**Background**

A brand that sells home gadgets online wants an indoor security camera in the shape of a standing astronaut. Families will put it on a shelf or desk to watch a room and talk to whoever is there. It travels by parcel. Returns of similar goods come mostly from broken limbs, loose heads and night pictures spoilt by the camera's own light.

**Goals**

- From a phone, the owner can turn the view through at least 300 degrees sideways, end to end within 15 s, and at least 40 degrees up and down.
- It gives a usable picture in the dark at 7 m, without glare from its own light.
- It carries speech both ways and records to a microSD card.
- The owner can pose each arm by hand, from hanging to at least 130 degrees forwards and up. The arm stays where it is put.
- It stands freely on a surface that slopes by 8 degrees, in every pose.

**Constraints**

- 50,000 a year. Cost at the factory gate is at most 20 US dollars without the adapter, for a shop price near 60.
- At most 230 mm high, 135 mm wide and 110 mm deep with the arms down, whichever way it looks. At most 400 g without the adapter.
- It runs from the brand's 5 V, 2 A plug-in adapter, whose barrel plug is 3.5 x 1.35 mm, and draws 1.6 W on average.
- It connects by 2.4 GHz Wi-Fi or by a 10/100 Ethernet cable with an RJ45 plug.
- It survives 50 N pressed down on the head, and 1 N m from a hand that twists the head or an arm on past the end of its travel.
- No motor may open or close a gap that can pinch a finger.
- It is used indoors, in rooms up to 35 °C.

## Design

**Where the view turns**

1. **The whole helmet pans.** A camera that turned inside a fixed helmet would see only through the visor. With a half width of 38.7 mm on a ball of radius 46.5 mm, the visor opens 56 degrees to each side, 112 in all, and the brief wants 300.

2. **Only the camera tilts.** If the helmet nodded by 20 degrees about its centre, its flat underside would drop nearly 8 mm at the edge. The height limit allows a longer neck, but the gap would then open and close on fingers. So the camera tilts behind a fixed visor, and the gap under the helmet stays at about 0.7 to 1.2 mm. The tilt axis passes through the visor's centre of curvature, which keeps the lens at one distance from it.

3. **One geared stepper type drives both axes.** A hobby servo turns about 180 degrees, too little for the pan. A DC gearmotor needs an encoder. A 5 V stepper with a built-in 64:1 train gives 29 mN m, and each axis finds its position by running against a stop. This serves the cost aim: one motor type, no added gears, no position sensors. Gear friction holds the pose with the coils off, which saves power.
   - Tilt, estimated: weight 0.031 kg x 9.81 x 20 mm = 6 mN m, lens hood 7, leads 3. That makes 16 against 29, or about 23 behind a simple driver.
   - Pan: a head of about 139 g on a washer of 3.8 mm mean radius drags 0.139 x 9.81 x 0.3 x 3.8 = 1.6 mN m, plus the wiring.

**A neck that carries load and wires**

4. **The motor shaft carries no head weight.** An acetal hub runs in the neck plate's collar and in a ring on the motor deck. A nylon washer takes the weight. A flange under the collar keeps the head on when someone lifts the figure by it, with 0.6 mm of end float.

5. **Two tapered teeth stop the pan.** They fill 5 degrees and leave 355. A twist of 1 N m puts 1 / 0.0217 = 46 N on them. At a root 1.5 mm wide and 5.4 mm high, with a lever of 1 mm, that is about 23 MPa.

6. **A coil of cable replaces a slip ring.** A slip ring would need 20 circuits, Ethernet among them, and would cost too much. The travel is under one turn, so nearly two turns of a 3.2 mm harness lie in a cup round the hub. One more turn behind the camera takes the tilt.

**Night pictures through a visor**

7. **Foam seals the lens from the lamps.** Eight infrared lamps ring the lens, and their light would reflect from the smoked polycarbonate. A sleeve in the mask surrounds the lens, and a flocked foam ring, 21 by 15 mm, brushes the visor. The visor squeezes it by a quarter. A hard tube would need a running gap, and light would pass there.

8. **The camera board has no fan.** A fan would sound in the microphone. Four copper layers spread the heat instead.

**A head and arms meant to survive the parcel**

9. **The visor stands on feet.** Its edge lies in a conical seat, so a push there alone would wedge the helmet's halves apart. Four feet on ledges take the push squarely. Two hooks hold the visor in. Three screws close the helmet, and press pins shut the seam at brow and chin.

10. **A squeezed O-ring holds each arm.** A plain tight plastic pivot would lose its grip as it creeps. The 9 x 1.5 mm ring is squeezed by 20 % between peg and torso. An arm of about 12 g, taken wholly at the fist, needs 0.012 x 9.81 x 60 = 7 mN m. The ring should give 30 or more. A lug on the peg ends the swing. At 1 N m it bears 109 N on 5 mm², or 22 MPa.

**Standing up with a backpack**

11. **Long soles and fixed hips keep it upright.** Ballast in the feet would have only 55 g to spare. Instead the soles are 63.5 mm long with an oval heel, and the rubber pads reach 22 mm behind the pan axis. Jointed hips would let the owner pose it off balance, so the hips are keyed.

**How the pieces are made**

At 50,000 a year, injection moulding suits all the plastic pieces. Blow-moulded limbs would need fewer pieces but can't carry bosses and sockets inside. Walls are mostly 2 mm, ribs about 1.2 mm, and draft is 0.6 degrees, or 1.5 on the sculpted skins.

- White ABS: helmet shells, torso halves, pelvis, neck plate, hip pegs, arm and leg halves. The limbs part lengthwise so that each half opens.
- Grey ABS: backpack, soles, thigh trims and, in a darker grey, hip block.
- Black ABS: tilt frame, cradle, mask, motor deck.
- Acetal, for running surfaces: neck hub, shoulder pegs, trunnion.
- Smoked polycarbonate, from a polished mould: visor.
- Die-cut: foam lens hood, rubber foot pads.
- FR4 boards: camera, lamps, sockets. Only their connectors are modelled so far, not copper, chips, lamps or card holder.
- Slides are needed for the helmet shells, pelvis, leg halves, backpack, tilt frame and cradle.
- Bought: steppers, 3.6 mm lens and holder with filter shutter, speaker, microphone, antenna, connectors, O-rings, washer, cable ties and 46 tapping screws in three diameters.

**Assembly and service**

1. Focus the lens on the camera board, then screw the board between the cradle and the mask, which holds the lamps.
2. Screw the pan motor to its deck, and tie in the harness.
3. Put the hub into the neck plate from below, press it on the motor shaft, and screw the deck on.
4. Screw the tilt frame to the hub, and hang the camera between trunnion and tilt motor.
5. Plug in and tie the harness and the tilt motor's lead, screw the left helmet shell to the frame, plug in and tie the microphone's lead, hook in the visor, and close the helmet with the right shell.
6. Screw each shoulder peg to its inner arm half, and cement the outer half on.
7. Close the legs round their hip pegs, and screw them to the pelvis.
8. Lay head, arms and pelvis into the torso front, and screw on the rear.
9. Plug in the socket board, then fit it and the backpack.

The backpack comes off with two screws. With its own two screws out, the socket board then comes out 30 mm with its plugs in. The torso's four screws lie beneath it.

**Check against the brief**

- Pan range: met, 355 degrees (at least 300). End to end: to be tested; 355 / 30 deg/s = 12 s.
- Tilt range: met, 45 degrees (25 up, 20 down; at least 40).
- Night view at 7 m, and glare: to be tested.
- Speech and recording: provided for; sound to be tested.
- Arm range: met, 150 degrees (at least 130). Holding a pose: to be tested.
- Slope of 8 degrees: to be tested; the estimate is 10 in the worst pose.
- Volume: not shown. The processes suit 50,000 a year, but mould cavities, cycle times and assembly time have to be worked out.
- Cost: not costed; quotes for parts and assembly must be added up against the 20 dollars before release. The shared stepper, the stops used for homing and the cable coil serve it. The 27 moulds work against it.
- Size: met, 208 x 122 x 93 mm (at most 230 x 135 x 110), whichever way the head looks.
- Mass: met, 345 g (at most 400).
- Adapter and connections: provided for; the Wi-Fi and Ethernet links are to be tested. The peak is estimated at 1.3 A of the adapter's 2 A.
- Average power: to be tested. The estimate of 0.32 to 0.35 A at 5 V gives 1.6 to 1.75 W, so at full speed throughout it may miss by a tenth. The camera board's processor therefore runs slower while the room is still, which must save 0.35 - 0.32 = 0.03 A on average; whether it does, and still records the start of a movement, has to be tested.
- 50 N on the head: to be tested. Each deck screw sees 12.5 N.
- 1 N m on head and arms: to be tested. The stops' 22 to 23 MPa is below the 40 or so at which ABS yields, but the notch at the teeth's roots is still to be reckoned in. Two small screws and a dowel share the twist between hub and tilt frame. Alone, the dowel would see 1 / 0.0048 = 208 N, or 55 MPa, and shear, so the screws' share must be calculated, or the dowel thickened.
- Parcel: to be tested by drops in its packing, which isn't designed yet.
- Pinching: met at the neck, where the gap stays near 1 mm. To be tested beside a raised arm. Ear pads 2 mm proud of the helmet would narrow the gap there as they passed, so the ears are flush with the helmet's ball, and panning changes the gap by 46.5 - 46.5 = 0 mm. The crown's step begins 178 mm up, above a raised fist at about 162. The microphone sits 2 mm deeper for this, and its room is to be tested too.
- Rooms at 35 °C: to be tested. The camera board is estimated at 63 °C in a room of 25, so about 73 in one of 35. This has to be compared with the ratings of its chips and sensor; above them, it needs a heat sink.

Weak spots that remain:

- Moulding scatter exceeds the 0.04 mm press of the seam pins, so pins and bores must be matched at tool trials. That only centres the fit, so the pins also need crush ribs, which the model lacks.
- Without encoders, a head turned by hand loses its position until it homes again.
- A cemented arm is replaced whole.

design.py (build123d, millimetres) builds the pieces and their assembly, and ends with product, the parts list, where each made piece names the folder of its shop programs. Its other words: bodies: what moves as one, the first standing still; joins: how the copies of a body hold; joints: a tree, each at 0 in the pose drawn; stops: copies that meet at the end of a range; cables: drawn only; order: each copy with the way it comes from, and how far; show: about six seconds of the product at work; yearly: how many are made in a year; spec: the ratings, loads, sizes and flows of such a product; drives: what moves each axis; tools: tool points with their payload. Part 1 of 3:

FILE: design.py
"""Astronaut camera robot: the helmet pans, the camera tilts behind its visor, the arms are posed by hand."""

import functools
import math
from bisect import bisect
from itertools import accumulate

from build123d import *


WALL, RIB, LIP = 2.0, 1.2, 1.2
DRAFT, SKIN_DRAFT = 0.6, 1.5
PLAY, JOINT = 0.15, 0.27  # a side, between mouldings; the wider gap is for the backpack's rim
PRESS = 0.08  # across the flats of a motor's shaft
RELIEF, GROOVE_R, PAD_FLANK = 0.5, 0.8, 40  # of grooves and pads in the suit

# Helmet, about its centre, which lies on the tilt axis
HEAD_Z, HELMET_R, HELMET_FLOOR, CHIN_R = 160, 46.5, -35.5, 4
CROWN_R, CROWN_RISE = 46.4, 1.6
CROWN_EDGE = [(0, 18), (27, 20), (37, 42), (37, 55), (0, 55)]  # x, z of the step round the crown
EAR_Y, EAR_Z = 4.2, -8  # the middle of the ear's holes; the ear is flush with the ball, so that panning leaves the gap beside a raised arm as it is
EAR_HOLE, EAR_PITCH, EAR_PATCH = 1, 2, 15  # holes and webs of 1 at least
VISOR_EDGE = [(0, 35), (12, 34.1), (23.6, 31.2), (31.3, 27.6), (36.3, 21.7), (38.4, 12.8), (38.7, 4), (37.4, -9.3), (33.3, -21.2), (29, -28), (22, -31.3), (11, -32.2), (0, -32.4)]
VISOR_APEX = Vector(0, 60, -15)  # the visor's seat is a cone toward this point
TAB_X, TAB_Y, TAB_Z, TAB_W, TAB_R = 38.5, -17, 6.5, 10, 43  # the visor's tabs
VISOR_FEET, VISOR_FOOT_W, LEDGE_X, LEDGE_W, HOOK_PRESS = (26, 24), 4, 24, 6, 0.04  # x, z of four feet, which stand on ledges in the shells
SEAM_PINS, SEAM_PIN_D, SEAM_PIN_L, SEAM_PRESS = [(-18.8, 36.8), (-17.4, -31.2)], 2.2, 3, 0.04  # y, z of the press pins that shut brow and chin

# Torso and pelvis: z, half width, front, back
TORSO_TOP, BELT_Z, BELT_GROOVE, PELVIS_Z = 123.8, 76.4, 1.4, 62
CHEST_N, BACK_N = 3.1, 2.9
TORSO_ROWS = [(72, 36.9, 33.3, 28.6), (82, 37, 34.3, 29), (96, 37, 35, 29.2), (106, 36.6, 34.3, 29.2), (115, 35.9, 32.4, 29.2), (120.8, 35.1, 30.7, 29.1),
              (122.6, 34.5, 29.8, 28.7), (123.5, 33.6, 28.8, 28), (TORSO_TOP, 32.4, 27.8, 27.2)]
PELVIS_ROWS = [(PELVIS_Z, 32.8, 29.6, 24.6), (62.3, 33.9, 30.7, 25.7), (63.2, 34.8, 31.6, 26.6), (65, 35.5, 32.3, 27.3), (70, 36.4, 33.2, 28.2), (75, 36.9, 33.7, 28.7), (80, 37.1, 33.9, 28.9)]
BIB_EDGE = [(14.5, 122.4), (14.1, 117), (12.5, 111.4), (9.3, 107.2), (4.8, 105.9), (0, 105.7)]  # x, z
BADGE, BADGE_Z = (15, 2.2), 111.4
SLOT_Z, SLOT_PITCH, SLOT_W, SLOT_LENGTHS = 96.6, 4, 1.2, (15, 21, 15)

# Backpack: y, half width, bottom, top
PACK_N = 6
PACK_ROWS = [(12, 32.8, 67.6, 122.6), (30, 32.5, 68, 122.2), (36, 32.3, 68.3, 121.4), (41, 31.7, 69.2, 119.2), (44.5, 30.2, 71, 115.6), (46.1, 28, 73.4, 111.8), (46.5, 25.5, 76, 108.5)]

# Left arm as it hangs, about the shoulder axis: front y, z, back y, z, inner x, outer x, fullness inside, outside
SHOULDER_Z = 109
ARM_SEAM_X, ARM_SEAM_SLOPE = 43.3, 0.15
ARM_ROWS = [(-3.5, -58.6, 2, -59.3, 49.8, 54.2, 2.6, 2.2), (-8.3, -56, 7, -58.2, 47.5, 57, 3.2, 2.4), (-10, -52, 10.2, -55.5, 46.8, 59.1, 3.6, 2.6), (-8.8, -47, 12.4, -51.7, 46, 60, 3.6, 2.6),
            (-6.7, -45, 13.2, -50, 44.8, 60, 3, 2.5), (-5, -41, 14.8, -46.5, 43.2, 59.7, 2.4, 2.4), (-2.6, -35.5, 16.6, -40.5, 43.8, 59.5, 2.4, 2.4), (-0.6, -31, 20.4, -34.5, 43.3, 59.8, 2.5, 2.4),
            (0.3, -26.5, 22.4, -27.5, 41.9, 60.2, 2.6, 2.4), (-1.2, -23, 22.4, -21, 40.7, 60.1, 2.8, 2.4), (-5, -19.5, 21.8, -15.3, 39.4, 60, 3, 2.5), (-5.8, -17.2, 20.6, -12.8, 38.9, 59.4, 3.2, 2.5),
            (-5, -15.3, 18.8, -11.3, 38.6, 57, 3.4, 2.4), (-7.5, -12.5, 18.2, -9, 38.3, 55.8, 3.8, 2.3), (-10.8, -7, 16.8, -5, 38, 54.6, 4.5, 2.3), (-12.4, -0.5, 14.3, 0.5, 37.6, 52.8, 5, 2.3),
            (-11.5, 4.6, 11.8, 5, 37.3, 50.8, 5, 2.3), (-8.7, 9, 8.8, 9, 37.1, 48, 5, 2.3), (-5, 11.5, 5, 11.5, 37.1, 45.5, 4.5, 2.2), (-1.5, 12.5, 1.5, 12.5, 38.2, 42.8, 3.5, 2.2)]
PAD_AT, PAD_SIZE, PAD_LEAN = (48.8, 1.5, 0.5), (5.6, 9, 11.5), 25  # the shoulder pad is half an egg
CUFF_Z, CUFF_W, CUFF_LEAN = -39.7, 2.6, 15
FINGER_LINES, FINGER_GROOVE = (-47.6, -55.2), 0.9  # z of the creases across the fist
PALM_AT, PALM_SIZE = (44.6, 2, -52), (2.6, 6, 3.6)
WATCH_AT, WATCH, WATCH_X = (5.2, -44), (8, 9.5), 60.9

# Leg, about its middle plane: front y, z, back y, z, half width, fullness in front, behind
LEG_X = 20.5
LEG_ROWS = [(-37.5, 1, 20.7, 1, 17.9, 3.7, 2), (-37.5, 5.5, 20.7, 7.5, 17.9, 3.7, 2), (-36.8, 8, 19.8, 10.3, 17.8, 3.7, 2), (-34.5, 10, 16.2, 12.3, 17.6, 3.7, 2.2), (-28, 11.3, 9.5, 13.5, 17.3, 4, 2.9),
            (-22, 12.6, 5, 14.6, 17, 4.6, 4), (-20.6, 14.2, 3.3, 16.2, 16.9, 5, 5), (-23, 18, 1.5, 20, 17, 5, 5), (-25.2, 24, -2, 25.5, 17.1, 5, 5), (-25.3, 29, -3.8, 29.5, 17.2, 5, 5),
            (-24.7, 34, -2.5, 34, 17.4, 5, 5), (-23.4, 40, 2, 40, 17.5, 5, 5), (-21, 46, 6, 46, 17.6, 5, 5), (-18.6, 50, 7.3, 50, 17.6, 5, 5), (-15.5, 54, 6.5, 54, 17.4, 5, 5),
            (-11, 58.3, 3.6, 58.3, 16, 4.6, 4.6), (-7, 60.7, 0, 60.7, 12.8, 4, 4), (-4.3, 61.3, -2.7, 61.3, 9, 3, 3)]
THIGH_PAD, THIGH_PAD_Z = (19, 9.4), 38.8
SHIN_BAR, SHIN_BAR_Z, SHIN_STEM, SHIN_STEM_Z = (26.4, 6.8), 28.8, (19.2, 14), 20.6
KNEE_Z, KNEE_SIDE = 33.3, [(-20, 31.4), (-17, 29.2), (-13.5, 28.1), (-11, 28.3), (-9.5, 28.6)]  # the groove dips on the side: y, z
# Flat flanks of thigh and shin: x of the face, and y, z round it
FLANKS = [(17.8, [(-19.5, 34), (-17.5, 41), (-14, 47.5), (-9.5, 53), (-3.5, 54), (1.5, 49.5), (-0.5, 44), (-5.5, 38.5), (-9.5, 33), (-14.5, 31.5)]),
          (17.3, [(-19.5, 25.5), (-18.5, 21.5), (-16, 17.5), (-9.5, 17), (-4.5, 18), (-6, 22), (-9.5, 24.5), (-15, 25.2)])]
FLANK_BLEND, FLANK_RISE = 2, 1.8
# Sole: toe y, z, heel y, z, half width. Its oval heel keeps the figure up on a slope of 10 degrees in every pose
SOLE_ROWS = [(-40.1, 0.3, 23.4, 0.3, 20.3), (-40.05, 1.4, 23.3, 3, 20.25), (-40, 2.6, 23.2, 6, 20.2), (-39.7, 4, 22.9, 8.2, 19.9), (-39.1, 4.9, 22.3, 9.3, 19.3), (-38.2, 5.3, 21.4, 9.8, 18.6)]
HIP_Y, HIP_NECK, HIP_BODY = -10.5, 13.4, 16.6
TRIM, TRIM_R, TRIM_AT, TRIM_LEAN = (26.2, 15.8), 4.2, (-16, 52.2), 35  # y, z of its middle
HIP_BLOCK_Z, HIP_WINGS = 49.3, 60
HIP_BLOCK, HIP_BLOCK_Y = (32, 13.5), 15.3
NECK_D, NECK_PLATE_D = 15, 52
PIVOT_D = 12

# Tapping screws: diameter, pilot hole, clearance hole, boss, well for the head
BIG, SMALL, TINY = (2.6, 2.1, 2.9, 5.2, 5.4), (2.2, 1.75, 2.5, 4.6, 4.8), (1.7, 1.35, 2, 3.8, 3.8)
SEAT_T, SPIGOT = 1.8, 1.2  # under a screw's head; how far one boss enters the other

# Geared stepper 24BYJ48: holes 31 apart, shaft 5 with flats 3
MOTOR_D, MOTOR_H, MOTOR_OFFSET, MOTOR_COVER, MOTOR_COVER_W = 24, 19, 7, 16, 13
LUG_PITCH, LUG_W, LUG_T, LUG_HOLE = 31, 7, 0.8, 3
MOTOR_BOSS, MOTOR_BOSS_H, SHAFT_D, SHAFT_L, FLATS, FLATS_L, FLATS_GRIP = 9, 1.5, 5, 10, 3, 6, 3
PAN, TILT_DOWN, TILT_UP, SWING_BACK, SWING_UP = 355, 20, 25, 25, 150  # how the tilt's 45 divide, and where the arms stop

# Neck
PLATE_TOP, PLATE_FOOT, PLATE_EARS, PLATE_TAB_W, COLLAR_Z = 123.6, 119.6, [(28.2, 16.3), (21.5, 22.5), (10, 22.5)], 6.6, 118
HUB_TOP, HUB_FLANGE_D, HUB_STEM, HUB_SLOT, HUB_SLOT_Z, HUB_SCREW_X = 128, 22, 11, 4.8, 107, 4.7
HUB_FLOAT, FOOT_PLAY, SHAFT_PLAY = 0.6, 0.09, 0.2  # end float, for a chain of sizes that strays by 0.4; a side at the hub's foot, and beside the motor's shaft
STOP_R, STOP_LAP, STOP_GAP, STOP_FLANK, STOP_W = 21.7, 1.3, 0.35, 15, 10  # two teeth, which fill what the pan leaves of a turn
DOWEL_Y, DOWEL_D = -4.8, 2.2
PAN_MOTOR_Z, DECK_Z, DECK, DECK_POSTS, DECK_SEAT_T = 94, 98, (41, 46.4), (16, 19.6), 1.4
CUP_D, CUP_TOP, DECK_SLOT, DECK_SLOT_Y, COIL_R = 36.6, 108, (16, 5.4), 13.3, 12.2  # the harness's slack coil lies in a cup, and leaves through its floor
THRUST_RING, THRUST_Z, FOOT_BEARING_Z = (10, 5.3, 1), 96.9, 101  # nylon washer M5
HARNESS_D = 3.2  # 20 wires AWG 30, each 0.55 over its FEP, pack into 2.8 inside a sleeve of 0.2
TIE, TIE_HEAD, TIE_BAR, LEAD_BAR_T = (2.5, 1), (5, 4.7, 3.6), 4, 1.6  # cable tie 2.5 x 100, round the harness or a lead, and a bar
LOOP_AT, LOOP_R, LOOP_PITCH, LOOP_LEAN = (2, 10.5, 157.5), 10.5, 5, 15  # the harness's heat-set turn behind the cradle leans clear of the tie's head
DECK_TIE_Z, FRAME_TIE_Z, CRADLE_TIE_AT, WING_TIE_X, EAR_TIE_X, EAR_TIE_DROP = 89, 133.8, (-1, 13.6), 26.6, 31, 8.5

# Shoulder, along x
PEG_END, PEG_SPIGOT, PEG_FLANGE_D, PEG_FLANGE_T, PEG_KEY, PEG_KEY_L = 28.5, 9, 15, 1.8, 8, 3
RIB_X, PAD_X, PEG_FLOAT, ARM_SEAT_X = 29.8, 33.6, 0.2, 37.9
RING_CORD, RING_SEAT = 1.5, 11.4  # O-ring 9 x 1.5, squeezed by 20% between spigot and seat
SEAT_RIBS, SEAT_RIB, SEAT_RIB_PITCH = 4, (2.4, 1.1), 3.2  # the seat is a comb, so that the chest doesn't sink
SHELF_X, SHELF_W = 28.2, 2.5
LUG_ANGLE, LUG_R = 50, 10.6  # the stop lug is a sector of the flange
ARM_PINS = [(9.5, -14), (3.5, -48)]

# Tilt frame and cradle, about the helmet's centre
BASE_Z, BASE, BASE_Y, UPRIGHT_X, MOTOR_X = HUB_TOP - HEAD_Z, (30, 30), 4, 13, 19.2
MOTOR_UPRIGHT = [(1, -30), (1, -18), (-7.5, -3), (-7, 4), (4, 19.5), (23, 19.5), (23, 8), (18.5, -16), (18.5, -30)]
PIN_UPRIGHT = [(1, -30), (1, -18), (-7, -3), (-5, 6.5), (6, 6.5), (11, -8), (11, -30)]
TRUNNION_D, TRUNNION_IN, TRUNNION_T, RAIL_T = 6, 1, 1.6, 1.8
CHEEK_X, CHEEK_T, CHEEK_HUB = 7.6, 1.7, 8.6
CRADLE_Y, CRADLE_T, TAIL, TAIL_W, TAIL_ANGLE, FIN_TOP = -9.7, 1.8, 23, 3, 40, -19
CAMERA_BOARD, CAMERA_HOLES, CAMERA_Y, BOARD_T = 38, 33, -15.8, 1.2
HOLDER, HOLDER_H, HOLDER_SCREWS, HOLDER_TUBE, HOLDER_L = 17, 6, 20, 14.6, 14
SENSOR_ROOM_H, SLIDER_CASE, ACTUATOR = 3, (-17.5, 11), (11, 7, 11)  # the filter slider's case, from end to end, and its coil's housing
LENS_THREAD, LENS_D, LENS_HEAD, LENS_L, LENS_Y = 12, 14, 5, 17, -40  # M12 x 0.5
HOOD_D, HOOD_BORE, HOOD_T, HOOD_Y = 21, 15, 3, -41.3  # soft flocked foam, which the visor squeezes by a quarter: 0.5 N, and 7 mN m on the tilt
LAMP_BOARD, LAMP_BORE, LAMP_Y, LAMP_T, LAMP_HOLES = 37, 15.6, -32, 1.0, 30.6
LAMPS, LAMP_R, LAMP_WINDOW, LIGHT_SENSOR_R, LAMP_LEAD, LAMP_LEAD_PITCH = 8, 12.8, 4.4, 15, (11.3, 11.3), 1.8
LENS_SLEEVE, SENSOR_SLEEVE, SLEEVE_T, SLEEVE_GAP = 14.6, 3.4, 1, 0.7  # bores of the mask's light-tight sleeves; the sensor's ends this far from the visor
MASK_R, MASK_T, MASK, MASK_BACK = 42, 1.5, 41.5, -29.5
MIC_D, MIC_H, MIC_PITCH, BOOT_D, BOOT_H, MIC_X = 6, 2.7, 2.2, 7.6, 4, 42.4
ANTENNA, ANTENNA_AT, ANTENNA_LEAD = (8, 18, 0.3), (-26.5, -9.5), (-15.7, -11.3)
COAX_D, COAX_SOCKET, COAX_PLUG_H, COAX_TAIL = 0.8, (2.6, 0.35, 2, 1.25), 2.4, 3  # U.FL: its base across and high, its shell across and high

# In the torso and backpack
SPEAKER_D, SPEAKER_H, SPEAKER_RIM, SPEAKER_Y = 28, 5, 2, -29.6
TORSO_SCREW_AT, TORSO_MEET, TAB_T, TORSO_LIP_Z = [(23, 110.5), (24, 81.5)], -16, 1.6, 97
WINDOW, WINDOW_Z = (34, 26), 93.5
SOCKET_BOARD, SOCKET_BOARD_Y, SOCKET_BOARD_Z = (59.5, 38), 31.3, 96.5
BOARD_HOLES, PACK_HOLES = (14, 15.5), (22.5, -7.5)  # on the board, which is seen from behind
JACK_H, RJ45, RJ45_AT, INLET, INLET_AT, RESET_AT = 13, (16, 13.4), (9, -11), (7, 8), (-9, -12.5), (20, 6)
CARD_AT, CARD_SLOT, CARD_DISH = (-21, 4.5), (13, 2.4), (15.2, 4.6)
WIRE_D, WIRE_PITCH = 0.7, 0.8  # of the short leads
WAFER_PITCH, WAFER_W, WAFER_H, PLUG_H = 1.25, 3.6, 4.7, 5.9  # 1.25 mm wire-to-board plugs
HARNESS_WAYS, EDGE_X, WING_Z = 20, 16.6, 6.5  # the harness's plugs have two rows, and pass through neck plate, deck and frame
# Sockets: ways, place on the board, turn, side, and whether it lies at the edge with its mouth facing out
CAMERA_SOCKETS = {"harness": (HARNESS_WAYS, (0, 14.6), 0, -1, False), "tilt": (5, (EDGE_X, WING_Z), 90, 1, True), "lamps": (4, (EDGE_X, -7), 90, 1, True),
                  "shutter": (2, (-15.6, -5.8), 270, 1, False), "microphone": (2, (-EDGE_X, WING_Z), 270, 1, True)}
PACK_SOCKETS = {"harness": (HARNESS_WAYS, (-9.6, -3.6), 0, -1, False), "pan": (5, (8, 6.5), 0, -1, False), "speaker": (2, (-3.8, 6.5), 0, -1, False)}

# In the legs
HIP_FOOT, HIP_TAB, HIP_TAB_Y, HIP_KEY, HIP_KEY_L = 44, (27, 7, 2), 3, 7, 3
TONGUE, TONGUE_AT, SHIN_SCREW_AT = (1.6, 6.6), (-9.5, 36), (-10, 19)  # the upper leg screw clamps the hip peg's tongue
BOOT_Z, SOLE_SEAT_Z, SOLE_SCREW_AT = 2.8, 4.6, (12, -8)
FOOT_PAD, FOOT_PAD_R, FOOT_PAD_T = [(16.5, -38.3), (16.5, 7), (7.2, 22.2)], 12, 1

TOP, BOTTOM = (Align.CENTER, Align.CENTER, Align.MAX), (Align.CENTER, Align.CENTER, Align.MIN)
tan = lambda degrees: math.tan(math.radians(degrees))
polar = lambda r, degrees: (r * math.cos(math.radians(degrees)), r * math.sin(math.radians(degrees)))
both_sides = lambda half: [*half, *((-u, v) for u, v in reversed(half) if u)]

seat = lambda x, y, z, way: Plane((x, y, z), z_dir=way)
X, Y, Z = Vector(1, 0, 0), Vector(0, 1, 0), Vector(0, 0, 1)

# Where the units and boards sit
PAN_MOTOR = Plane.XY.offset(PAN_MOTOR_Z)
TILT_MOTOR = Plane((MOTOR_X, 0, 0), x_dir=-Z, z_dir=-X)
CAMERA = Plane.XZ.offset(-CAMERA_Y)
LAMP_RING = Plane.XZ.offset(-LAMP_Y)
PACK_BOARD = Plane((0, SOCKET_BOARD_Y, SOCKET_BOARD_Z), x_dir=-X, z_dir=Y)
SPEAKER = Plane((0, SPEAKER_Y, SLOT_Z), x_dir=Z, z_dir=-Y)
TRIM_PLANE = Plane((0, *TRIM_AT), x_dir=X, z_dir=(0, *polar(1, 180 - TRIM_LEAN)))
on = lambda plane, x, y, z=0, way=1: Plane(plane.from_local_coords((x, y, z)), x_dir=plane.x_dir, z_dir=plane.z_dir * way)
SIDES = (1, -1)
CORNERS = [(1, 1), (-1, -1), (1, -1), (-1, 1)]

# Cable ties: the bundle runs along z, and the bar lies on its -y side
DECK_TIE = Plane(((HARNESS_D - DECK_SLOT[0]) / 2 + 0.1, DECK_SLOT_Y, DECK_TIE_Z), x_dir=Y, z_dir=-Z)
FRAME_TIE = Plane.XY.offset(FRAME_TIE_Z - HEAD_Z)
CRADLE_TIE = Plane((0, *CRADLE_TIE_AT), x_dir=X, z_dir=-Y)
WING_TIES = [Plane((s * WING_TIE_X, CRADLE_Y - CRADLE_T - WIRE_PITCH / 2, WING_Z), x_dir=Z, z_dir=X) for s in SIDES]
ear_tie = lambda side: Plane((side * EAR_TIE_X, EAR_Y, EAR_Z - EAR_TIE_DROP), x_dir=Y, z_dir=X)

# Screw seats: the origin is under the head, which faces +z
HELMET_MEET = -9
HELMET_SCREWS = [seat(HELMET_MEET + SEAT_T, y, z, X) for y, z in ((16, 36.5), (35, 7), (25, -24))]
upright_x = lambda z: UPRIGHT_X + (z - BASE_Z - WALL) * tan(DRAFT)
UPRIGHT_OUT = UPRIGHT_X + WALL + 0.3
FRAME_SCREWS = [seat(upright_x(z), y, z, -X) for y, z in ((14, -23), (19, 15))]
HUB_SCREWS = [seat(s * HUB_SCREW_X, 0, BASE_Z + WALL, Z) for s in SIDES]
lug_screws = lambda motor: [on(motor, s * LUG_PITCH / 2, -MOTOR_OFFSET, -LUG_T, -1) for s in SIDES]
TRUNNION_SCREW = seat(-UPRIGHT_OUT - PLAY - TRUNNION_T, 0, 0, -X)
CRADLE_SCREWS = [seat(u * CAMERA_HOLES / 2, CRADLE_Y - (CAMERA_HOLES / 2 - 2 - CHEEK_X - CHEEK_T) * tan(DRAFT), v * CAMERA_HOLES / 2, Y) for u, v in CORNERS]
HOLDER_SEATS = [on(CAMERA, s * HOLDER_SCREWS / 2, 0, 0, -1) for s in SIDES]
LAMP_SCREWS = [on(LAMP_RING, s * LAMP_HOLES / 2, 0, 0, -1) for s in SIDES]
DECK_SEATS = [seat(u * DECK_POSTS[0], v * DECK_POSTS[1], DECK_Z, -Z) for u, v in CORNERS]
TORSO_SCREWS = [seat(s * x, TORSO_MEET + SEAT_T, z, Y) for x, z in TORSO_SCREW_AT for s in SIDES]
BOARD_SCREWS = [on(PACK_BOARD, s * BOARD_HOLES[0], BOARD_HOLES[1], BOARD_T) for s in SIDES]
PACK_SCREWS = [on(PACK_BOARD, s * PACK_HOLES[0], PACK_HOLES[1], BOARD_T + SEAT_T) for s in SIDES]
HIP_SCREWS = [seat(s * LEG_X, HIP_Y, PELVIS_Z + HIP_KEY_L + WALL, Z) for s in SIDES]
BLOCK_SCREWS = [seat(s * 9, HIP_BLOCK_Y, PELVIS_Z + WALL, Z) for s in SIDES]
LEG_SCREWS = [seat(SEAT_T + TONGUE[0] / 2, *TONGUE_AT, X), seat(SEAT_T, *SHIN_SCREW_AT, X)]  # in an inner half, drawn on +x
SOLE_SCREWS = [seat(s * SOLE_SCREW_AT[0], SOLE_SCREW_AT[1], SOLE_SEAT_Z - 1.6, -Z) for s in SIDES]
ARM_SCREW = seat(ARM_SEAT_X + PEG_KEY_L + 1.6, 0, 0, X)
LUG_SLACK = (180 - SWING_BACK - SWING_UP) / 2
FLANGE_X, SHOULDER = PAD_X - PEG_FLANGE_T, Plane.YZ.shift_origin((0, 0, SHOULDER_Z))
PEG = Plane(Rot(-SWING_BACK - LUG_SLACK, 0, 0) * Rot(0, 90, 0))  # its x points at the stop lug


# Features that mouldings share. grow = 1 widens by the draft on the way, -1 narrows.

def cone(at, d, z0, z1, grow=0):
    start, length = on(at, 0, 0, z0, 1 if z1 > z0 else -1), abs(z1 - z0)
    return Solid.make_cone(d / 2, d / 2 + grow * length * tan(DRAFT), length, start) if grow else Solid.make_cylinder(d / 2, length, start)


def bar(at, w, h, z0, z1, grow=0):
    more = grow * abs(z1 - z0) * tan(DRAFT)
    wedge = Solid.make_wedge(w, abs(z1 - z0), h, -more, -more, w + more, h + more)
    return on(at, 0, 0, z0, 1 if z1 > z0 else -1) * (Rot(90, 0, 0) * Pos(-w / 2, 0, -h / 2) * wedge)


def prism(at, points, z0, z1, radius=0, grow=0):
    with BuildPart() as solid:
        with BuildSketch(at.offset(z0)) as outline:
            Polygon(*points, align=None)
            if radius:
                fillet(outline.vertices(), radius)
        extrude(amount=abs(z1 - z0), dir=at.z_dir * (1 if z1 > z0 else -1), taper=-grow * DRAFT)
    return solid.part


def tablet(at, w, h, radius, z0, z1, grow=0):
    return prism(at, [(-w / 2, -h / 2), (w / 2, -h / 2), (w / 2, h / 2), (-w / 2, h / 2)], z0, z1, radius, grow)


def lead_in(at, d, z=0, way=-1, size=0.3):
    """The chamfer at the mouth of a bore that runs that way from z."""
    return Solid.make_cone(d / 2 + size + 0.1, d / 2 - 0.1, size + 0.2, on(at, 0, 0, z - 0.1 * way, way))


def pilot(at, screw, z, depth):
    return [cone(at, screw[1], z + 0.5, z - depth, -1), lead_in(at, screw[1], z)]


def well_boss(at, screw, z0, z1):
    """The sleeve round a sunk screw, between z0 and z1."""
    return cone(at, screw[4] + 2 * 1.1 + 2 * z0 * tan(DRAFT), z0, z1, 1)


def well(at, screw, socket=True):
    return [cone(at, screw[4], 0, 60, 1), cone(at, screw[2], 1, -SEAT_T - 0.5), *[cone(at, screw[3] + 2 * PLAY, -SEAT_T, -SEAT_T - 2 * SPIGOT, 1)] * socket]


def ball(r, rise=0):
    return Pos(0, 0, rise) * Rot(0, 90, 0) * Solid.make_sphere(r)


def shaft_socket(motor, mouth, play):
    """For a stepper's shaft: a taper leads its flats into a land that is pressed on them; its round sides keep play."""
    land, floor = SHAFT_L - FLATS_GRIP, SHAFT_L + 0.7
    with BuildPart() as socket:
        with BuildSketch(Plane(motor.origin, x_dir=motor.y_dir, z_dir=-motor.x_dir)):
            Polygon(*both_sides([(FLATS / 2 + 0.3, 1 - mouth), (FLATS / 2 + 0.3, -mouth), ((FLATS - PRESS) / 2, -land), ((FLATS - PRESS) / 2, -floor)]), align=None)
        extrude(amount=SHAFT_D, both=True)
        add(cone(motor, SHAFT_D + 2 * play, 0, floor + 1), mode=Mode.INTERSECT)
    return socket.part


def tie_post(tie, bundle, thick, z0, z1):
    """The bar to which a bundle is tied, from its tip to its root."""
    return bar(on(tie, 0, -(bundle + thick) / 2 - 0.07), TIE_BAR - 0.08, thick - 0.08, z0, z1, 1)


def spot_on(solid, start, way):
    """Where a ray meets a skin, as a plane that faces out."""
    point, normal = min(solid.find_intersection_points(Axis(start, way)), key=lambda hit: (hit[0] - Vector(start)).length)
    return Plane(point, x_dir=(X - normal * normal.X).normalized(), z_dir=normal)


def groove(spots, run_out):
    """A round groove through spots on a skin, run out straight at both ends."""
    points = [spot.origin + spot.z_dir * (GROOVE_R - RELIEF) for spot in spots]
    ends = [end + (end - inner).normalized() * run_out for end, inner in (points[:2], points[:-3:-1])]
    points, normals, sections = [ends[0], *points, ends[1]], [spot.z_dir for spot in (spots[0], *spots, spots[-1])], []
    for k, (point, normal) in enumerate(zip(points, normals)):
        way = (points[min(k + 1, len(points) - 1)] - points[max(k - 1, 0)]).normalized()
        across = way.cross(normal).normalized()
        up = across.cross(way)
        hollow = Edge.make_spline([point + up * (-GROOVE_R * c) + across * (GROOVE_R * s) for c, s in (polar(1, a) for a in (-110, -55, 0, 55, 110))], parameters=list(range(5)))
        sections.append(Wire([hollow, Edge.make_line(hollow @ 1, hollow @ 0)]))
    return Solid.make_loft(sections)


def pad(at, w, h, radius, under, over):
    """w by h where it leaves the skin, with sloping flanks."""
    with BuildPart() as solid:
        for z in (-under, over):
            with BuildSketch(at.offset(z)):
                RectangleRounded(w - 2 * z * tan(PAD_FLANK), h - 2 * z * tan(PAD_FLANK), radius - z * tan(PAD_FLANK))
        loft(ruled=True)
    return solid.part


def seam_face(solid, parting):
    """What the parting plane cuts out of a skin."""
    cut = solid.split(parting)
    return min(cut.faces().filter_by(GeomType.PLANE), key=lambda face: abs(parting.to_local_coords(face.center()).Z))


def lip(skin_at, parting):
    return Solid.extrude((seam_face(skin_at(1.05), parting) - seam_face(skin_at(WALL - 0.04), parting)).face(), parting.z_dir * -LIP)


def rebate(skin_at, parting):
    return Solid.extrude((seam_face(skin_at(0.92), parting) - seam_face(skin_at(WALL + 0.3), parting)).face().moved(Location(-parting.z_dir)), parting.z_dir * (1 + LIP + PLAY))


# Sculpted skins. A row is one section: both ends of its chord on the parting plane, its height to either side, and the fullness of its four quarters.

def even(rows, step):
    """Rows at even steps, on curves that pass through the given ones and never overshoot them."""
    steps = [max(math.dist(a[:2], b[:2]), math.dist(a[2:4], b[2:4]), abs(a[4] - b[4]), abs(a[5] - b[5])) for a, b in zip(rows, rows[1:])]
    rates = [[(v - u) / h for u, v in zip(a, b)] for a, b, h in zip(rows, rows[1:], steps)]
    slopes = [rates[0], *([2 * p * q / (p + q) if p * q > 0 else 0 for p, q in zip(a, b)] for a, b in zip(rates, rates[1:])), rates[-1]]
    run, out = [0, *accumulate(steps)], []
    count = round(run[-1] / step)
    for i in range(count + 1):
        k = min(bisect(run, s := run[-1] * i / count), len(steps)) - 1
        t, h = (s - run[k]) / steps[k], steps[k]
        out.append([(1 + 2 * t) * (1 - t) ** 2 * a + t * (1 - t) ** 2 * h * p + t * t * (3 - 2 * t) * b + t * t * (t - 1) * h * q for a, b, p, q in zip(rows[k], rows[k + 1], slopes[k], slopes[k + 1])])
    return out


def rails(rows, k, reach):
    """The ways in which the two ends of the chords run at row k."""
    a, b = rows[max(k - reach, 0)], rows[min(k + reach, len(rows) - 1)]
    return [Vector(b[i] - a[i], b[i + 1] - a[i + 1]).normalized() for i in (0, 2)]


def sunk(rows, depth):
    """The rows of the skin that lies depth under these (over them, if negative)."""
    out = []
    for k, row in enumerate(rows):
        (p, q), a, b = rails(rows, k, 2), rows[max(k - 2, 0)], rows[min(k + 2, len(rows) - 1)]
        run = math.dist((a[0] + a[2], a[1] + a[3]), (b[0] + b[2], b[1] + b[3])) / 2
        highs = [row[i] - depth * run / math.hypot(run, b[i] - a[i]) for i in (4, 5)]
        out.append([row[0] + depth * p.Y, row[1] - depth * p.X, row[2] - depth * q.Y, row[3] + depth * q.X, *highs, *row[6:]])
    return [row for row in out if row[2] - row[0] > 0.6 and min(row[4:6]) > 0.4]


def half_oval(a, b, rise, fullness, leans):
    """From a over the crown to b. Fullness 2 is an ellipse and 6 nearly square; the flanks lean in for draft."""
    middle, half, points = (a + b) / 2, (a - b) / 2, []
    leans = [min(lean * rise.length / half.length, 0.5) for lean in leans]
    for k in range(17):
        u, v = polar(1, k * 180 / 16)
        r = (abs(u) ** fullness[k > 8] + abs(v) ** fullness[k > 8]) ** (-1 / fullness[k > 8])
        points.append(middle + half * (r * u * (1 - leans[k > 8] * r * v)) + rise * (r * v))
    ways = [(rise - half * leans[0]) * (math.pi / 16), (-rise - half * leans[1]) * (math.pi / 16)]
    return Edge.make_spline(points, ways, parameters=list(range(17)), scale=False)


def skin(rows, place, rises, side, depth, step, draft=SKIN_DRAFT):
    """The solid lofted through rows. place puts a chord's end in space and rises are the ways to both sides; side 0 gives the whole, 1 or -1 one half and a little more."""
    rows = even(rows, step)
    rows = even(sunk(rows, depth), step) if depth else rows
    past, wires = abs(side) * (0.4 + 0.2 * depth), []
    for k, row in enumerate(rows):
        a, b = (place(*end) - Vector(rises[side < 0]) * past for end in (row[:2], row[2:4]))
        chord = Vector(row[2] - row[0], row[3] - row[1]).normalized()
        leans = [tan(draft) / max(abs(chord.cross(way).Z), 0.2) for way in rails(rows, k, 1)]
        halves = [half_oval(a, b, Vector(rises[i]) * (row[4 + i] + past), row[6 + 2 * i:8 + 2 * i], leans) for i in (0, 1)]
        wires.append(Wire([halves[side < 0], Edge.make_line(b, a)] if side else halves))
    return Solid.make_loft(wires)


def trunk(rows, side, depth, droop, draft):
    rows = [(-half, z, half, z, back, front, BACK_N, BACK_N, CHEST_N, CHEST_N) for z, half, front, back in rows]
    return skin(rows, lambda x, z: Vector(x, 0, z), ((0, 1, -droop), (0, -1, -droop)), side, depth, 1.4, draft)


@functools.cache
def torso_skin(side, depth=0):
    return trunk(TORSO_ROWS, side, depth, tan(DRAFT), SKIN_DRAFT)


@functools.cache
def pelvis_skin(depth=0):
    return trunk(PELVIS_ROWS, 0, depth, 0, SKIN_DRAFT)


@functools.cache
def pack_skin(depth=0):
    rows = [(low, y, high, y, half, half, *[PACK_N] * 4) for y, half, low, high in PACK_ROWS]
    return skin(rows, lambda z, y: Vector(0, y, z), ((1, 0, 0), (-1, 0, 0)), 0, depth, 1.6, 0)


arm_seam = lambda z: ARM_SEAM_X - ARM_SEAM_SLOPE * z


@functools.cache
def arm_skin(side, depth=0):
    rows = [(*row[:4], outer - arm_seam((row[1] + row[3]) / 2), arm_seam((row[1] + row[3]) / 2) - inner, n_out, n_out, n_in, n_in) for *row, inner, outer, n_in, n_out in ARM_ROWS]
    return skin(rows, lambda y, z: Vector(arm_seam(z), y, z), ((1, 0, 0), (-1, 0, 0)), side, depth, 1.5)


@functools.cache
def leg_skin(side, depth=0, above=0):
    rows = [(*row[:5], row[4], *row[5:], *row[5:]) for row in LEG_ROWS if row[1] > above]
    return skin(rows, lambda y, z: Vector(0, y, z), ((1, 0, 0), (-1, 0, 0)), side, depth, 1.5)


def sole_skin(rows):
    rows = [(*row, row[4], *LEG_ROWS[0][5:] * 2) for row in rows]
    return skin(rows, lambda y, z: Vector(0, y, z), ((1, 0, 0), (-1, 0, 0)), 0, 0, 1, 0)


def egg(size, at):
    return at * Solid.make_sphere(1).rotate(Axis.X, 90).transform_geometry(Matrix([[size[0], 0, 0, 0], [0, size[1], 0, 0], [0, 0, size[2], 0]]))


# Head

@functools.cache
def helmet_skin(depth=0):
    """The half on +x, and a little more."""
    with BuildPart() as helmet:
        add(ball(HELMET_R - depth))
        split(bisect_by=Plane(Pos(0, 0, HELMET_FLOOR + depth) * Rot(0, -DRAFT, 0)))
        fillet(helmet.faces().filter_by(GeomType.PLANE).edges(), CHIN_R - depth)
        add(ball(CROWN_R - depth, CROWN_RISE) & prism(Plane.XZ, [(x - depth if x else -8, z + depth) for x, z in CROWN_EDGE], -60, 60))
        split(bisect_by=Plane.YZ.offset(-2 - depth))
    return helmet.part


def visor_seat(gap=0):
    """The cone in which the visor's edge meets the helmet."""
    far = [Vector(x, -math.sqrt(HELMET_R ** 2 - x * x - z * z), z) - VISOR_APEX + Vector(x, 0, z).normalized() * gap for x, z in both_sides(VISOR_EDGE[::-1])]
    rings = [Wire([Edge.make_spline([VISOR_APEX + way * ((y - VISOR_APEX.Y) / way.Y) for way in far + far[:1]], (X, X), scale=False)]) for y in (-65, -6)]
    return Solid.make_loft(rings, ruled=True)


def tab_boxes(inward, outward, gap=0):
    return [bar(on(Plane.XZ, s * (TAB_X + (outward - inward) / 2), TAB_Z), inward + outward, TAB_W + 2 * gap, -TAB_Y, 65, 1) for s in SIDES]


def ear_holes():
    rows = range(-6, 7)
    spots = [((i + j % 2 / 2) * EAR_PITCH, j * EAR_PITCH * math.sqrt(3) / 2) for i in rows for j in rows]
    return [(EAR_Y + u, EAR_Z + v) for u, v in spots if math.hypot(u, v) < EAR_PATCH / 2]


def helmet_openings():
    return [visor_seat(PLAY), tab_boxes(4, PLAY, PLAY)[0], cone(Plane.XY, NECK_D + 0.4, HELMET_FLOOR - 1, HELMET_FLOOR + WALL + 1)]


seam_pins = [seat(0, y, z, X) for y, z in SEAM_PINS]


def seam_bosses_and_ledges(d, start):
    """What stands just behind the visor's opening. The ledges take a push on the visor squarely, so that it can't wedge the shells apart."""
    ledges = [bar(on(Plane.YZ, TAB_Y + LEDGE_W / 2, v * VISOR_FEET[1]), LEDGE_W, RIB, LEDGE_X, HELMET_R, 1) for v in SIDES]
    (brow_y, brow_z), (y, z), floor = *SEAM_PINS, HELMET_FLOOR - 1
    brow = cone(seam_pins[0], d, start, HELMET_R, 1) + bar(on(Plane.YZ, brow_y, brow_z + 5), RIB, 10, start, HELMET_R, 1)  # a rib ties it to the crown
    chin = prism(Plane.YZ, [(y - d / 2, floor - d), (y + d / 2, floor - d), (y + d / 2, z + d / 2), (y - d / 2, z + d / 2)], start, HELMET_R, d / 2 - 0.1, 1)  # it stands on the helmet's floor
    return [solid & helmet_skin(WALL / 2) for solid in (*ledges, brow, chin)]


def make_left_helmet():
    with BuildPart() as shell:
        add(helmet_skin())
        split(bisect_by=Plane.YZ)
        with BuildPart(mode=Mode.SUBTRACT):  # the room, less the bosses that stand in it
            add(helmet_skin(WALL))
            add([well_boss(at, BIG, -at.origin.X - 6, 50) for at in HELMET_SCREWS], mode=Mode.SUBTRACT)
            add([cone(seat(UPRIGHT_OUT, at.origin.Y, at.origin.Z, X), BIG[3], 0, 30, 1) for at in FRAME_SCREWS], mode=Mode.SUBTRACT)
            add([bar(on(Plane.YZ, BASE_Y + s * (BASE[1] + RAIL_T + 0.8) / 2, BASE_Z - 1.2), RAIL_T, 6, -3, 40, 1) for s in SIDES], mode=Mode.SUBTRACT)  # rails that key the frame's base
        add([well_boss(at, BIG, -SEAT_T - SPIGOT, -at.origin.X) for at in HELMET_SCREWS])
        add(lip(helmet_skin, Plane.YZ))
        add(helmet_openings(), mode=Mode.SUBTRACT)
        add(seam_bosses_and_ledges(SEAM_PIN_D + 0.4, 0))
        with BuildPart() as pins:
            add([cone(at, SEAM_PIN_D, 0, -SEAM_PIN_L) for at in seam_pins])
            chamfer(pins.edges().group_by(Axis.X)[0], 0.3)
        add([cut for at in HELMET_SCREWS for cut in well(at, BIG)], mode=Mode.SUBTRACT)
        add([cut for at in FRAME_SCREWS for cut in pilot(seat(UPRIGHT_OUT, at.origin.Y, at.origin.Z, -X), BIG, 0, 18)], mode=Mode.SUBTRACT)
        add([cone(seat(0, y, z, X), EAR_HOLE, 40, 50) for y, z in ear_holes()], mode=Mode.SUBTRACT)
    return shell.part


def blind_ear_holes():
    """Those over the microphone's seat."""
    return [(y, z) for y, z in ear_holes() if MIC_D / 2 < math.hypot(y - EAR_Y, z - EAR_Z) < BOOT_D / 2 + RIB + EAR_HOLE / 2]


def make_right_helmet():
    bosses = [seat(-HELMET_MEET, at.origin.Y, at.origin.Z, -X) for at in HELMET_SCREWS]
    mic = seat(MIC_X, EAR_Y, EAR_Z, X)
    with BuildPart() as shell:
        add(helmet_skin())
        split(bisect_by=Plane.YZ)
        with BuildPart(mode=Mode.SUBTRACT):
            add(helmet_skin(WALL))
            add([cone(at, BIG[3], 0, -40, 1) - pilot(at, BIG, 0, 15) for at in bosses], mode=Mode.SUBTRACT)  # the holes end at the wall
            add(tie_post(ear_tie(1), WIRE_PITCH, LEAD_BAR_T, -2.2, 14), mode=Mode.SUBTRACT)  # for the microphone's lead
            add(cone(mic, BOOT_D + 2 * RIB, -3, 6) - cone(mic, BOOT_D - 0.4, -4, 0) - cone(mic, MIC_D - 0.6, -1, 7), mode=Mode.SUBTRACT)
        add(helmet_openings(), mode=Mode.SUBTRACT)
        add(seam_bosses_and_ledges(SEAM_PIN_D + 2, 0.1))
        add(rebate(helmet_skin, Plane.YZ), mode=Mode.SUBTRACT)
        bore = SEAM_PIN_D - SEAM_PRESS
        for at in seam_pins:
            add([cone(at, bore, 0, SEAM_PIN_L), cone(at, bore, SEAM_PIN_L, 18, -1) & helmet_skin(WALL + 0.1), lead_in(at, bore, 0.1, 1)], mode=Mode.SUBTRACT)
        blind = blind_ear_holes()
        add([cone(seat(0, y, z, X), EAR_HOLE, math.sqrt(HELMET_R ** 2 - y * y - z * z) - 0.9 if (y, z) in blind else 40, 50) for y, z in ear_holes()], mode=Mode.SUBTRACT)
        mirror(about=Plane.YZ, mode=Mode.REPLACE)
    return shell.part


def make_visor():
    with BuildPart() as visor:
        add(visor_seat())
        add([box & bar(Plane.XZ, 2 * TAB_X, 60, -TAB_Y - 1, 60, -1) for box in tab_boxes(3, 1)])
        add(ball(HELMET_R), mode=Mode.INTERSECT)
        add([box & ball(HELMET_R - WALL + HOOK_PRESS) for box in tab_boxes(1, 6)])  # hooks behind the helmet's rim draw the feet on to their ledges
        with BuildPart(mode=Mode.SUBTRACT):
            add(ball(HELMET_R - WALL))
            add(tab_boxes(3, 6), mode=Mode.SUBTRACT)
        add(ball(TAB_R), mode=Mode.SUBTRACT)
        add([bar(on(Plane.XZ, u * VISOR_FEET[0], v * VISOR_FEET[1]), RIB, VISOR_FOOT_W, -TAB_Y, HELMET_R, 1) & ball(HELMET_R - WALL / 2) for u, v in CORNERS])
    return visor.part


def tipped(y, z, up):
    """Where a point of the cradle lies when the camera looks up by that angle."""
    c, s = polar(1, up)
    return y * c + z * s, z * c - y * s


def upright_room():
    """Between the uprights, which lean apart for draft."""
    return prism(Plane.XZ, both_sides([(UPRIGHT_X, BASE_Z + WALL), (upright_x(30), 30)]), -40, 40)


def make_tilt_frame():
    fin_front = tipped(CRADLE_Y, -CAMERA_BOARD / 2, -TILT_DOWN)[0]
    fin_back = -FIN_TOP * tan(TAIL_ANGLE - TILT_UP) - TAIL_W / 2 / polar(1, TAIL_ANGLE - TILT_UP)[0]
    with BuildPart() as frame:
        add(prism(Plane.YZ, MOTOR_UPRIGHT, UPRIGHT_X - 1, UPRIGHT_OUT))
        add(prism(Plane.YZ, PIN_UPRIGHT, 1 - UPRIGHT_X, -UPRIGHT_OUT))
        fillet([edge for edge in frame.edges().filter_by(Axis.X) if edge.center().Z > BASE_Z + 2 * WALL], 3)
        add(upright_room(), mode=Mode.SUBTRACT)
        add(bar(on(Plane.XY, 0, BASE_Y), 2 * UPRIGHT_OUT, BASE[1], BASE_Z, BASE_Z + WALL))
        add(cone(Plane.XY, NECK_D + 2 * RIB, BASE_Z, BASE_Z - 1.1) - cone(Plane.XY, NECK_D + 0.05, BASE_Z, BASE_Z - 2))  # pilot for the hub
        add(cone(on(Plane.XY, 0, DOWEL_Y), DOWEL_D, BASE_Z, BASE_Z - 2.5, -1))
        for s in SIDES:  # the tilt's stops
            add(bar(on(Plane.XY, s * (CHEEK_X + CHEEK_T / 2), (fin_front + fin_back) / 2 + 0.015), RIB, fin_back - fin_front - 0.03, FIN_TOP, BASE_Z + 1, 1))
        add(cone(TILT_MOTOR, MOTOR_BOSS + 2.8, 0, MOTOR_X - UPRIGHT_OUT + 0.5, 1))
        for at in lug_screws(TILT_MOTOR):
            add(cone(at, BIG[3] + 0.6, -LUG_T, UPRIGHT_OUT - 0.5 - at.origin.X, 1))
            add(pilot(at, BIG, -LUG_T, 6.5), mode=Mode.SUBTRACT)
        add([cone(TILT_MOTOR, MOTOR_BOSS + 0.2, -1, 7, -1), lead_in(TILT_MOTOR, MOTOR_BOSS + 0.2, 0, 1)], mode=Mode.SUBTRACT)
        add([cone(Plane.YZ, TRUNNION_D + 0.2, 1 - UPRIGHT_X, -UPRIGHT_OUT - 1), lead_in(Plane.YZ, TRUNNION_D + 0.2, -UPRIGHT_OUT, 1)], mode=Mode.SUBTRACT)
        add([cone(at, BIG[2], 1, -4) for at in FRAME_SCREWS] + [cone(at, SMALL[2], 1, -WALL - 0.5) for at in HUB_SCREWS], mode=Mode.SUBTRACT)
        add(tablet(on(Plane.XY, 0, 8.7 - HARNESS_D / 2), HUB_SLOT, 17.4, 1, BASE_Z - 2, BASE_Z + 3), mode=Mode.SUBTRACT)  # the harness's way, which its plug passes
        add(tie_post(FRAME_TIE, HARNESS_D, WALL, 2.2, HUB_TOP + 1 - FRAME_TIE_Z))
    return frame.part


def cheek_room():
    return prism(Plane.XY, both_sides([(CHEEK_X - 0.15, CRADLE_Y), (CHEEK_X - 0.15 + 30 * tan(DRAFT), CRADLE_Y + 30)]), -30, 30)


def slide_draft(side):
    """The cradle's back falls away beside each cheek."""
    start = CHEEK_X + CHEEK_T
    return prism(Plane.XY, [(side * start, CRADLE_Y), (side * (start + 40), CRADLE_Y - 40 * tan(DRAFT)), (side * (start + 40), CRADLE_Y + 1)][::side], -CAMERA_BOARD / 2 - 5, CAMERA_BOARD / 2 + 5)


def make_cradle():
    plate, hub_x = Plane.XZ.offset(-CRADLE_Y), UPRIGHT_X + 0.1
    with BuildPart() as cradle:
        with BuildSketch(Plane.YZ):  # the cheeks, each with a tail for the upper stop
            Polygon((CRADLE_Y, -11), (1, -CHEEK_HUB / 2 - 0.6), (1, CHEEK_HUB / 2 + 0.6), (CRADLE_Y, 11), align=None)
            Circle(CHEEK_HUB / 2 + 1)
            with Locations(polar(TAIL / 2, TAIL_ANGLE - 90)):
                SlotCenterToCenter(TAIL, TAIL_W, rotation=TAIL_ANGLE - 90)
        extrude(amount=CHEEK_X + CHEEK_T, both=True)
        add(cheek_room(), mode=Mode.SUBTRACT)
        add([cone(seat(0, 0, 0, X * s), CHEEK_HUB, hub_x, CHEEK_X + 1, 1) for s in SIDES])
        with BuildSketch(plate):
            RectangleRounded(CAMERA_BOARD + 1, CAMERA_BOARD, 2.5)
            with Locations((0, WING_Z)):  # wings, to which the motor's and the microphone's leads are tied
                Rectangle(2 * WING_TIE_X + TIE[0] + 2, TIE_BAR - 0.04)
                with GridLocations(2 * WING_TIE_X + TIE[0] + 2.2, 0, 2, 1):
                    RectangleRounded(1.6, TIE_BAR + 2.4, 0.5)
            with Locations((ANTENNA_AT[0] + 3, ANTENNA_AT[1])):  # the antenna tilts with its board
                RectangleRounded(ANTENNA[0] + 7, CAMERA_BOARD / 2, 1)
            RectangleRounded(2 * CHEEK_X - 3, 18, 2, mode=Mode.SUBTRACT)
            with Locations((0, CAMERA_BOARD / 2)):  # the harness's plug stands in this notch
                RectangleRounded(18, 14, 1, mode=Mode.SUBTRACT)
        extrude(amount=CRADLE_T)
        add([slide_draft(s) for s in SIDES], mode=Mode.SUBTRACT)
        add(tie_post(CRADLE_TIE, HARNESS_D, WALL, -2.2, CRADLE_TIE_AT[0] - CRADLE_Y + 0.5))
        add([cone(at, SMALL[3], CAMERA_Y - at.origin.Y, -1, 1) for at in CRADLE_SCREWS])
        add([cone(at, SMALL[2], CAMERA_Y - CRADLE_Y - 0.5, 0.5, -1) for at in CRADLE_SCREWS], mode=Mode.SUBTRACT)
        add([shaft_socket(TILT_MOTOR, MOTOR_X - hub_x, 0.02), lead_in(Plane.YZ, SHAFT_D, hub_x)], mode=Mode.SUBTRACT)
        add(bar(TILT_MOTOR, SHAFT_D - 1.2, FLATS - PRESS, SHAFT_L, MOTOR_X - CHEEK_X + 1), mode=Mode.SUBTRACT)
        pin = seat(-hub_x, 0, 0, -X)
        add([cone(pin, TRUNNION_D + 0.2, 1, -TRUNNION_IN), lead_in(pin, TRUNNION_D + 0.1), *pilot(pin, SMALL, -TRUNNION_IN, 5)], mode=Mode.SUBTRACT)
    return cradle.part


def make_trunnion():
    length = -TRUNNION_SCREW.origin.X - UPRIGHT_X - 0.1 + TRUNNION_IN
    with BuildPart() as trunnion:
        Cylinder(TRUNNION_D / 2 + 1.5, TRUNNION_T, align=TOP)
        Cylinder(TRUNNION_D / 2, length, align=TOP)
        chamfer(trunnion.edges().group_by(Axis.Z)[0], 0.3)
        Hole(SMALL[2] / 2)
    return trunnion.part


lamp_spots = lambda: [polar(LAMP_R, (k + 0.5) * 360 / LAMPS) for k in range(LAMPS)]


SLEEVES = [(LAMP_RING.offset(LAMP_T + 0.1), LENS_SLEEVE), (on(LAMP_RING, 0, -LIGHT_SENSOR_R, LAMP_T + 0.1), SENSOR_SLEEVE)]
sleeve_bores = lambda more=0: [cone(at, d + 0.2 + more, -1, 10, -1) for at, d in SLEEVES]

def make_mask():
    posts = [seat(at.origin.X, CAMERA_Y - BOARD_T, at.origin.Z, Y) for at in CRADLE_SCREWS]
    (lens, _), (sensor, _) = SLEEVES
    with BuildPart() as mask:
        add(tablet(Plane.XZ, MASK, MASK, 5, -MASK_BACK, MASK_R + 1, -1))
        add(ball(MASK_R), mode=Mode.INTERSECT)
        add(cone(Plane.XZ, HOOD_D - 0.4, -HOOD_Y, -HOOD_Y - 2, 1))  # the hood's land
        split(bisect_by=Plane.XZ.offset(-HOOD_Y), keep=Keep.BOTTOM)
        add(cone(sensor, SENSOR_SLEEVE + 2 * SLEEVE_T + 0.2, 4, 10, -1) & ball(HELMET_R - WALL - SLEEVE_GAP))
        with BuildPart(mode=Mode.SUBTRACT):
            add(tablet(Plane.XZ, MASK - 2 * RIB, MASK - 2 * RIB, 5 - RIB, -MASK_BACK - 1, MASK_R + 1, -1))
            add(ball(MASK_R - MASK_T), mode=Mode.INTERSECT)
            add([cone(at, TINY[3], -LAMP_T, -10, 1) for at in LAMP_SCREWS], mode=Mode.SUBTRACT)
            add([cone(at, d + 2 * SLEEVE_T + 0.2, 0, 10, 1) for at, d in SLEEVES], mode=Mode.SUBTRACT)  # they keep the lamps' light from lens and light sensor
            add([bar(on(Plane.XZ, u * (MASK / 2 - 2), v * (MASK / 2 - 2)), 6, 6, 20, MASK_R, 1) for u, v in CORNERS], mode=Mode.SUBTRACT)  # ties the posts to the rim
        add([cone(at, SMALL[3] - 0.2, 0, -22, 1) & ball(MASK_R - 0.7) for at in posts])
        add([cut for at in posts for cut in pilot(at, SMALL, 0, 14)] + [cut for at in LAMP_SCREWS for cut in pilot(at, TINY, -LAMP_T, 4.6)], mode=Mode.SUBTRACT)
        add([*sleeve_bores(), lead_in(lens, LENS_SLEEVE + 0.2, 0, 1)], mode=Mode.SUBTRACT)
        with BuildSketch(LAMP_RING):
            with Locations(lamp_spots()):
                Circle(LAMP_WINDOW / 2)
        extrude(amount=15, mode=Mode.SUBTRACT)
    return mask.part


def make_lens_hood():
    """As cut. It brushes the visor over a band wider than light can cross inside the visor's wall."""
    with BuildPart() as hood:
        Cylinder(HOOD_D / 2, HOOD_T, align=BOTTOM)
        Hole(HOOD_BORE / 2)
    return hood.part


# Neck

HUB_FOOT, HUB_FLANGE_Z = THRUST_Z + THRUST_RING[2], COLLAR_Z - HUB_FLOAT


def stop_tooth(out):
    """Half of a tooth on +y, from its tip to its root; out is 1 if it points away from the axis."""
    half = STOP_R * math.radians(360 - PAN) / 4
    return [(half - rise * tan(STOP_FLANK), STOP_R + out * rise) for rise in (STOP_LAP / 2, -STOP_LAP / 2 - STOP_GAP)]


def make_neck_plate():
    under = PLATE_TOP - WALL
    with BuildPart() as plate:
        add(cone(Plane.XY, NECK_PLATE_D, PLATE_TOP, PLATE_FOOT, 1))
        chamfer(plate.edges().group_by(Axis.Z)[-1], 0.3)
        add(prism(Plane.XY, both_sides([(x, -y) for x, y in PLATE_EARS[::-1]] + PLATE_EARS), PLATE_FOOT, PLATE_FOOT + 1.8))  # they lie in the torso's slots
        add(cone(Plane.XY, NECK_PLATE_D - 2 * 1.6, PLATE_FOOT - 1, under, -1), mode=Mode.SUBTRACT)
        add(cone(Plane.XY, NECK_D + 3.4, COLLAR_Z, under + 1, 1))
        tip, root = stop_tooth(-1)
        add(prism(Plane.XY, both_sides([tip, root, (STOP_W / 2, root[1]), (STOP_W / 2, root[1] + 2.1)]), HUB_FLANGE_Z - WALL, under + 0.5, grow=1))  # the pan's stop
        with BuildPart():  # the deck's posts
            add([cone(at, SMALL[3] - 0.2, -DECK_SEAT_T, DECK_Z - TORSO_TOP, 1) for at in DECK_SEATS])
            add(bar(Plane.XY, 60, 60, PLATE_FOOT + 1, TORSO_TOP + 1) - cone(Plane.XY, NECK_PLATE_D - 1.5, PLATE_FOOT, under + 1), mode=Mode.SUBTRACT)
        add([cut for at in DECK_SEATS for cut in pilot(at, SMALL, -DECK_SEAT_T, 16)], mode=Mode.SUBTRACT)
        for at in TORSO_SCREWS[:2]:  # forked tabs, which the torso's screws clamp
            tab, z = on(Plane.XY, at.origin.X, TORSO_MEET - TAB_T / 2), at.origin.Z
            add(bar(tab, PLATE_TAB_W, TAB_T - 0.1, z - 3, PLATE_FOOT + 0.5, 1))
            add(bar(tab, BIG[2], 2 * TAB_T, z + BIG[2] / 2, z - 4, 1), mode=Mode.SUBTRACT)
        add([cone(Plane.XY, NECK_D + 0.3, COLLAR_Z - 0.1, PLATE_TOP + 1, -1), lead_in(Plane.XY, NECK_D + 0.3, COLLAR_Z, 1)], mode=Mode.SUBTRACT)
    return plate.part


def hub_slot():
    """The harness is laid into it from behind; its mouth flares, so that no sharp edge chafes the sleeve."""
    half = HUB_SLOT / 2
    return prism(Plane.XY, both_sides([(half, -half), (half, 2.6), (half + 0.9, 4.8), (half + 0.9, 18)]), HUB_TOP + 1, HUB_SLOT_Z, half - 0.4, -1)


def make_neck_hub():
    mouth = SHAFT_L - FLATS_L + 0.5
    tip, root = ((x, -y) for x, y in stop_tooth(1))
    rim = [tip, root, (STOP_W / 2, root[1] + 0.65)]
    with BuildPart() as hub:
        with BuildSketch(Plane.XY.offset(HUB_FLANGE_Z)):  # the flange that keeps the head on, with the stop's arm
            Circle(HUB_FLANGE_D / 2)
            Polygon(*both_sides([*rim, (8, -7)]), align=None)
        extrude(amount=-WALL)
        add(prism(Plane.XY, both_sides([*rim, (STOP_W / 2, root[1] + 2.4)]), HUB_FLANGE_Z, PLATE_TOP - WALL - HUB_FLOAT - 0.2, grow=-1))
        add(cone(Plane.XY, NECK_D + 0.06, HUB_FLANGE_Z, HUB_TOP, -1))
        add(cone(Plane.XY, HUB_STEM, HUB_FOOT, HUB_FLANGE_Z - 1, 1))
        chamfer(hub.edges().group_by(Axis.Z)[-1] + hub.edges().group_by(Axis.Z)[0], 0.3)
        add(hub_slot(), mode=Mode.SUBTRACT)
        add(cone(on(Plane.XY, 0, DOWEL_Y), DOWEL_D + 0.25, HUB_TOP + 1, HUB_FLANGE_Z - 0.5, -1), mode=Mode.SUBTRACT)
        add([cut for s in SIDES for cut in pilot(seat(s * HUB_SCREW_X, 0, HUB_TOP, Z), SMALL, 0, 11)], mode=Mode.SUBTRACT)
        add([shaft_socket(PAN_MOTOR, mouth, SHAFT_PLAY), cone(PAN_MOTOR, SHAFT_D + 2 * SHAFT_PLAY, 0, mouth), lead_in(Plane.XY, SHAFT_D + 2 * SHAFT_PLAY, HUB_FOOT, 1)], mode=Mode.SUBTRACT)
    return hub.part


def make_motor_deck():
    floor, foot = DECK_Z + WALL, HUB_STEM + 2 * FOOT_PLAY
    with BuildPart() as deck:
        with BuildSketch(Plane.XY.offset(DECK_Z)):
            RectangleRounded(*DECK, 3.5)
            with Locations((0, DECK[1] / 2)):  # the leads pass here
                RectangleRounded(24, 6, 2, mode=Mode.SUBTRACT)
        extrude(amount=WALL, taper=2 * DRAFT)
        add(cone(Plane.XY, CUP_D + 2 * RIB, CUP_TOP, floor - 1, 1) - cone(Plane.XY, CUP_D, CUP_TOP, floor - 2, -1))
        add(cone(Plane.XY, HUB_STEM + 3.2, FOOT_BEARING_Z, floor - 1, 1))  # bears the hub's foot before the motor's shaft has used up its play
        add(cone(Plane.XY, HUB_STEM + 3.2, PAN_MOTOR_Z, DECK_Z + 1, 1))
        add([cone(Plane.XY, foot, THRUST_Z, FOOT_BEARING_Z + 1, 1), lead_in(Plane.XY, foot + 0.1, FOOT_BEARING_Z)], mode=Mode.SUBTRACT)
        for at in lug_screws(PAN_MOTOR):
            add(cone(at, BIG[3], -LUG_T, PAN_MOTOR_Z - LUG_T - DECK_Z - 1, 1))
            add(pilot(at, BIG, -LUG_T, floor - PAN_MOTOR_Z + 0.01), mode=Mode.SUBTRACT)
        add(tablet(on(Plane.XY, 0, DECK_SLOT_Y), *DECK_SLOT, 1, DECK_Z - 0.1, floor + 1, 2), mode=Mode.SUBTRACT)
        add(tie_post(DECK_TIE, HARNESS_D, WALL, 2.2, DECK_TIE_Z - DECK_Z - 0.5))
        add([cone(PAN_MOTOR, MOTOR_BOSS + PLAY, -1, MOTOR_BOSS_H + PLAY), cone(PAN_MOTOR, SHAFT_D + 1, 0, 4), lead_in(PAN_MOTOR, MOTOR_BOSS + PLAY, 0, 1)], mode=Mode.SUBTRACT)
        add([cut for at in DECK_SEATS for cut in (cone(at, SMALL[2], 1, -3), cone(at, SMALL[3] + 0.1, -DECK_SEAT_T, -3))], mode=Mode.SUBTRACT)
    return deck.part


# Torso

torso_parting = lambda side: Plane((0, 0, 0), x_dir=X, z_dir=Y * side)


def belt_roof(side):
    """The plane in which a torso half meets the pelvis; it rises by the draft."""
    return Plane((0, 0, BELT_Z), x_dir=X, z_dir=(0, -side * tan(DRAFT), 1))


def torso_room(side):
    room = torso_skin(side, WALL).split(Plane((0, 0, TORSO_TOP - WALL), x_dir=X, z_dir=(0, side * tan(DRAFT), 1)), Keep.BOTTOM)
    return [room, *(cone(SHOULDER, 2 * LUG_R + 0.8, s * RIB_X, s * (PAD_X + 0.8)) for s in SIDES)]  # with the sweep of the pegs' lugs
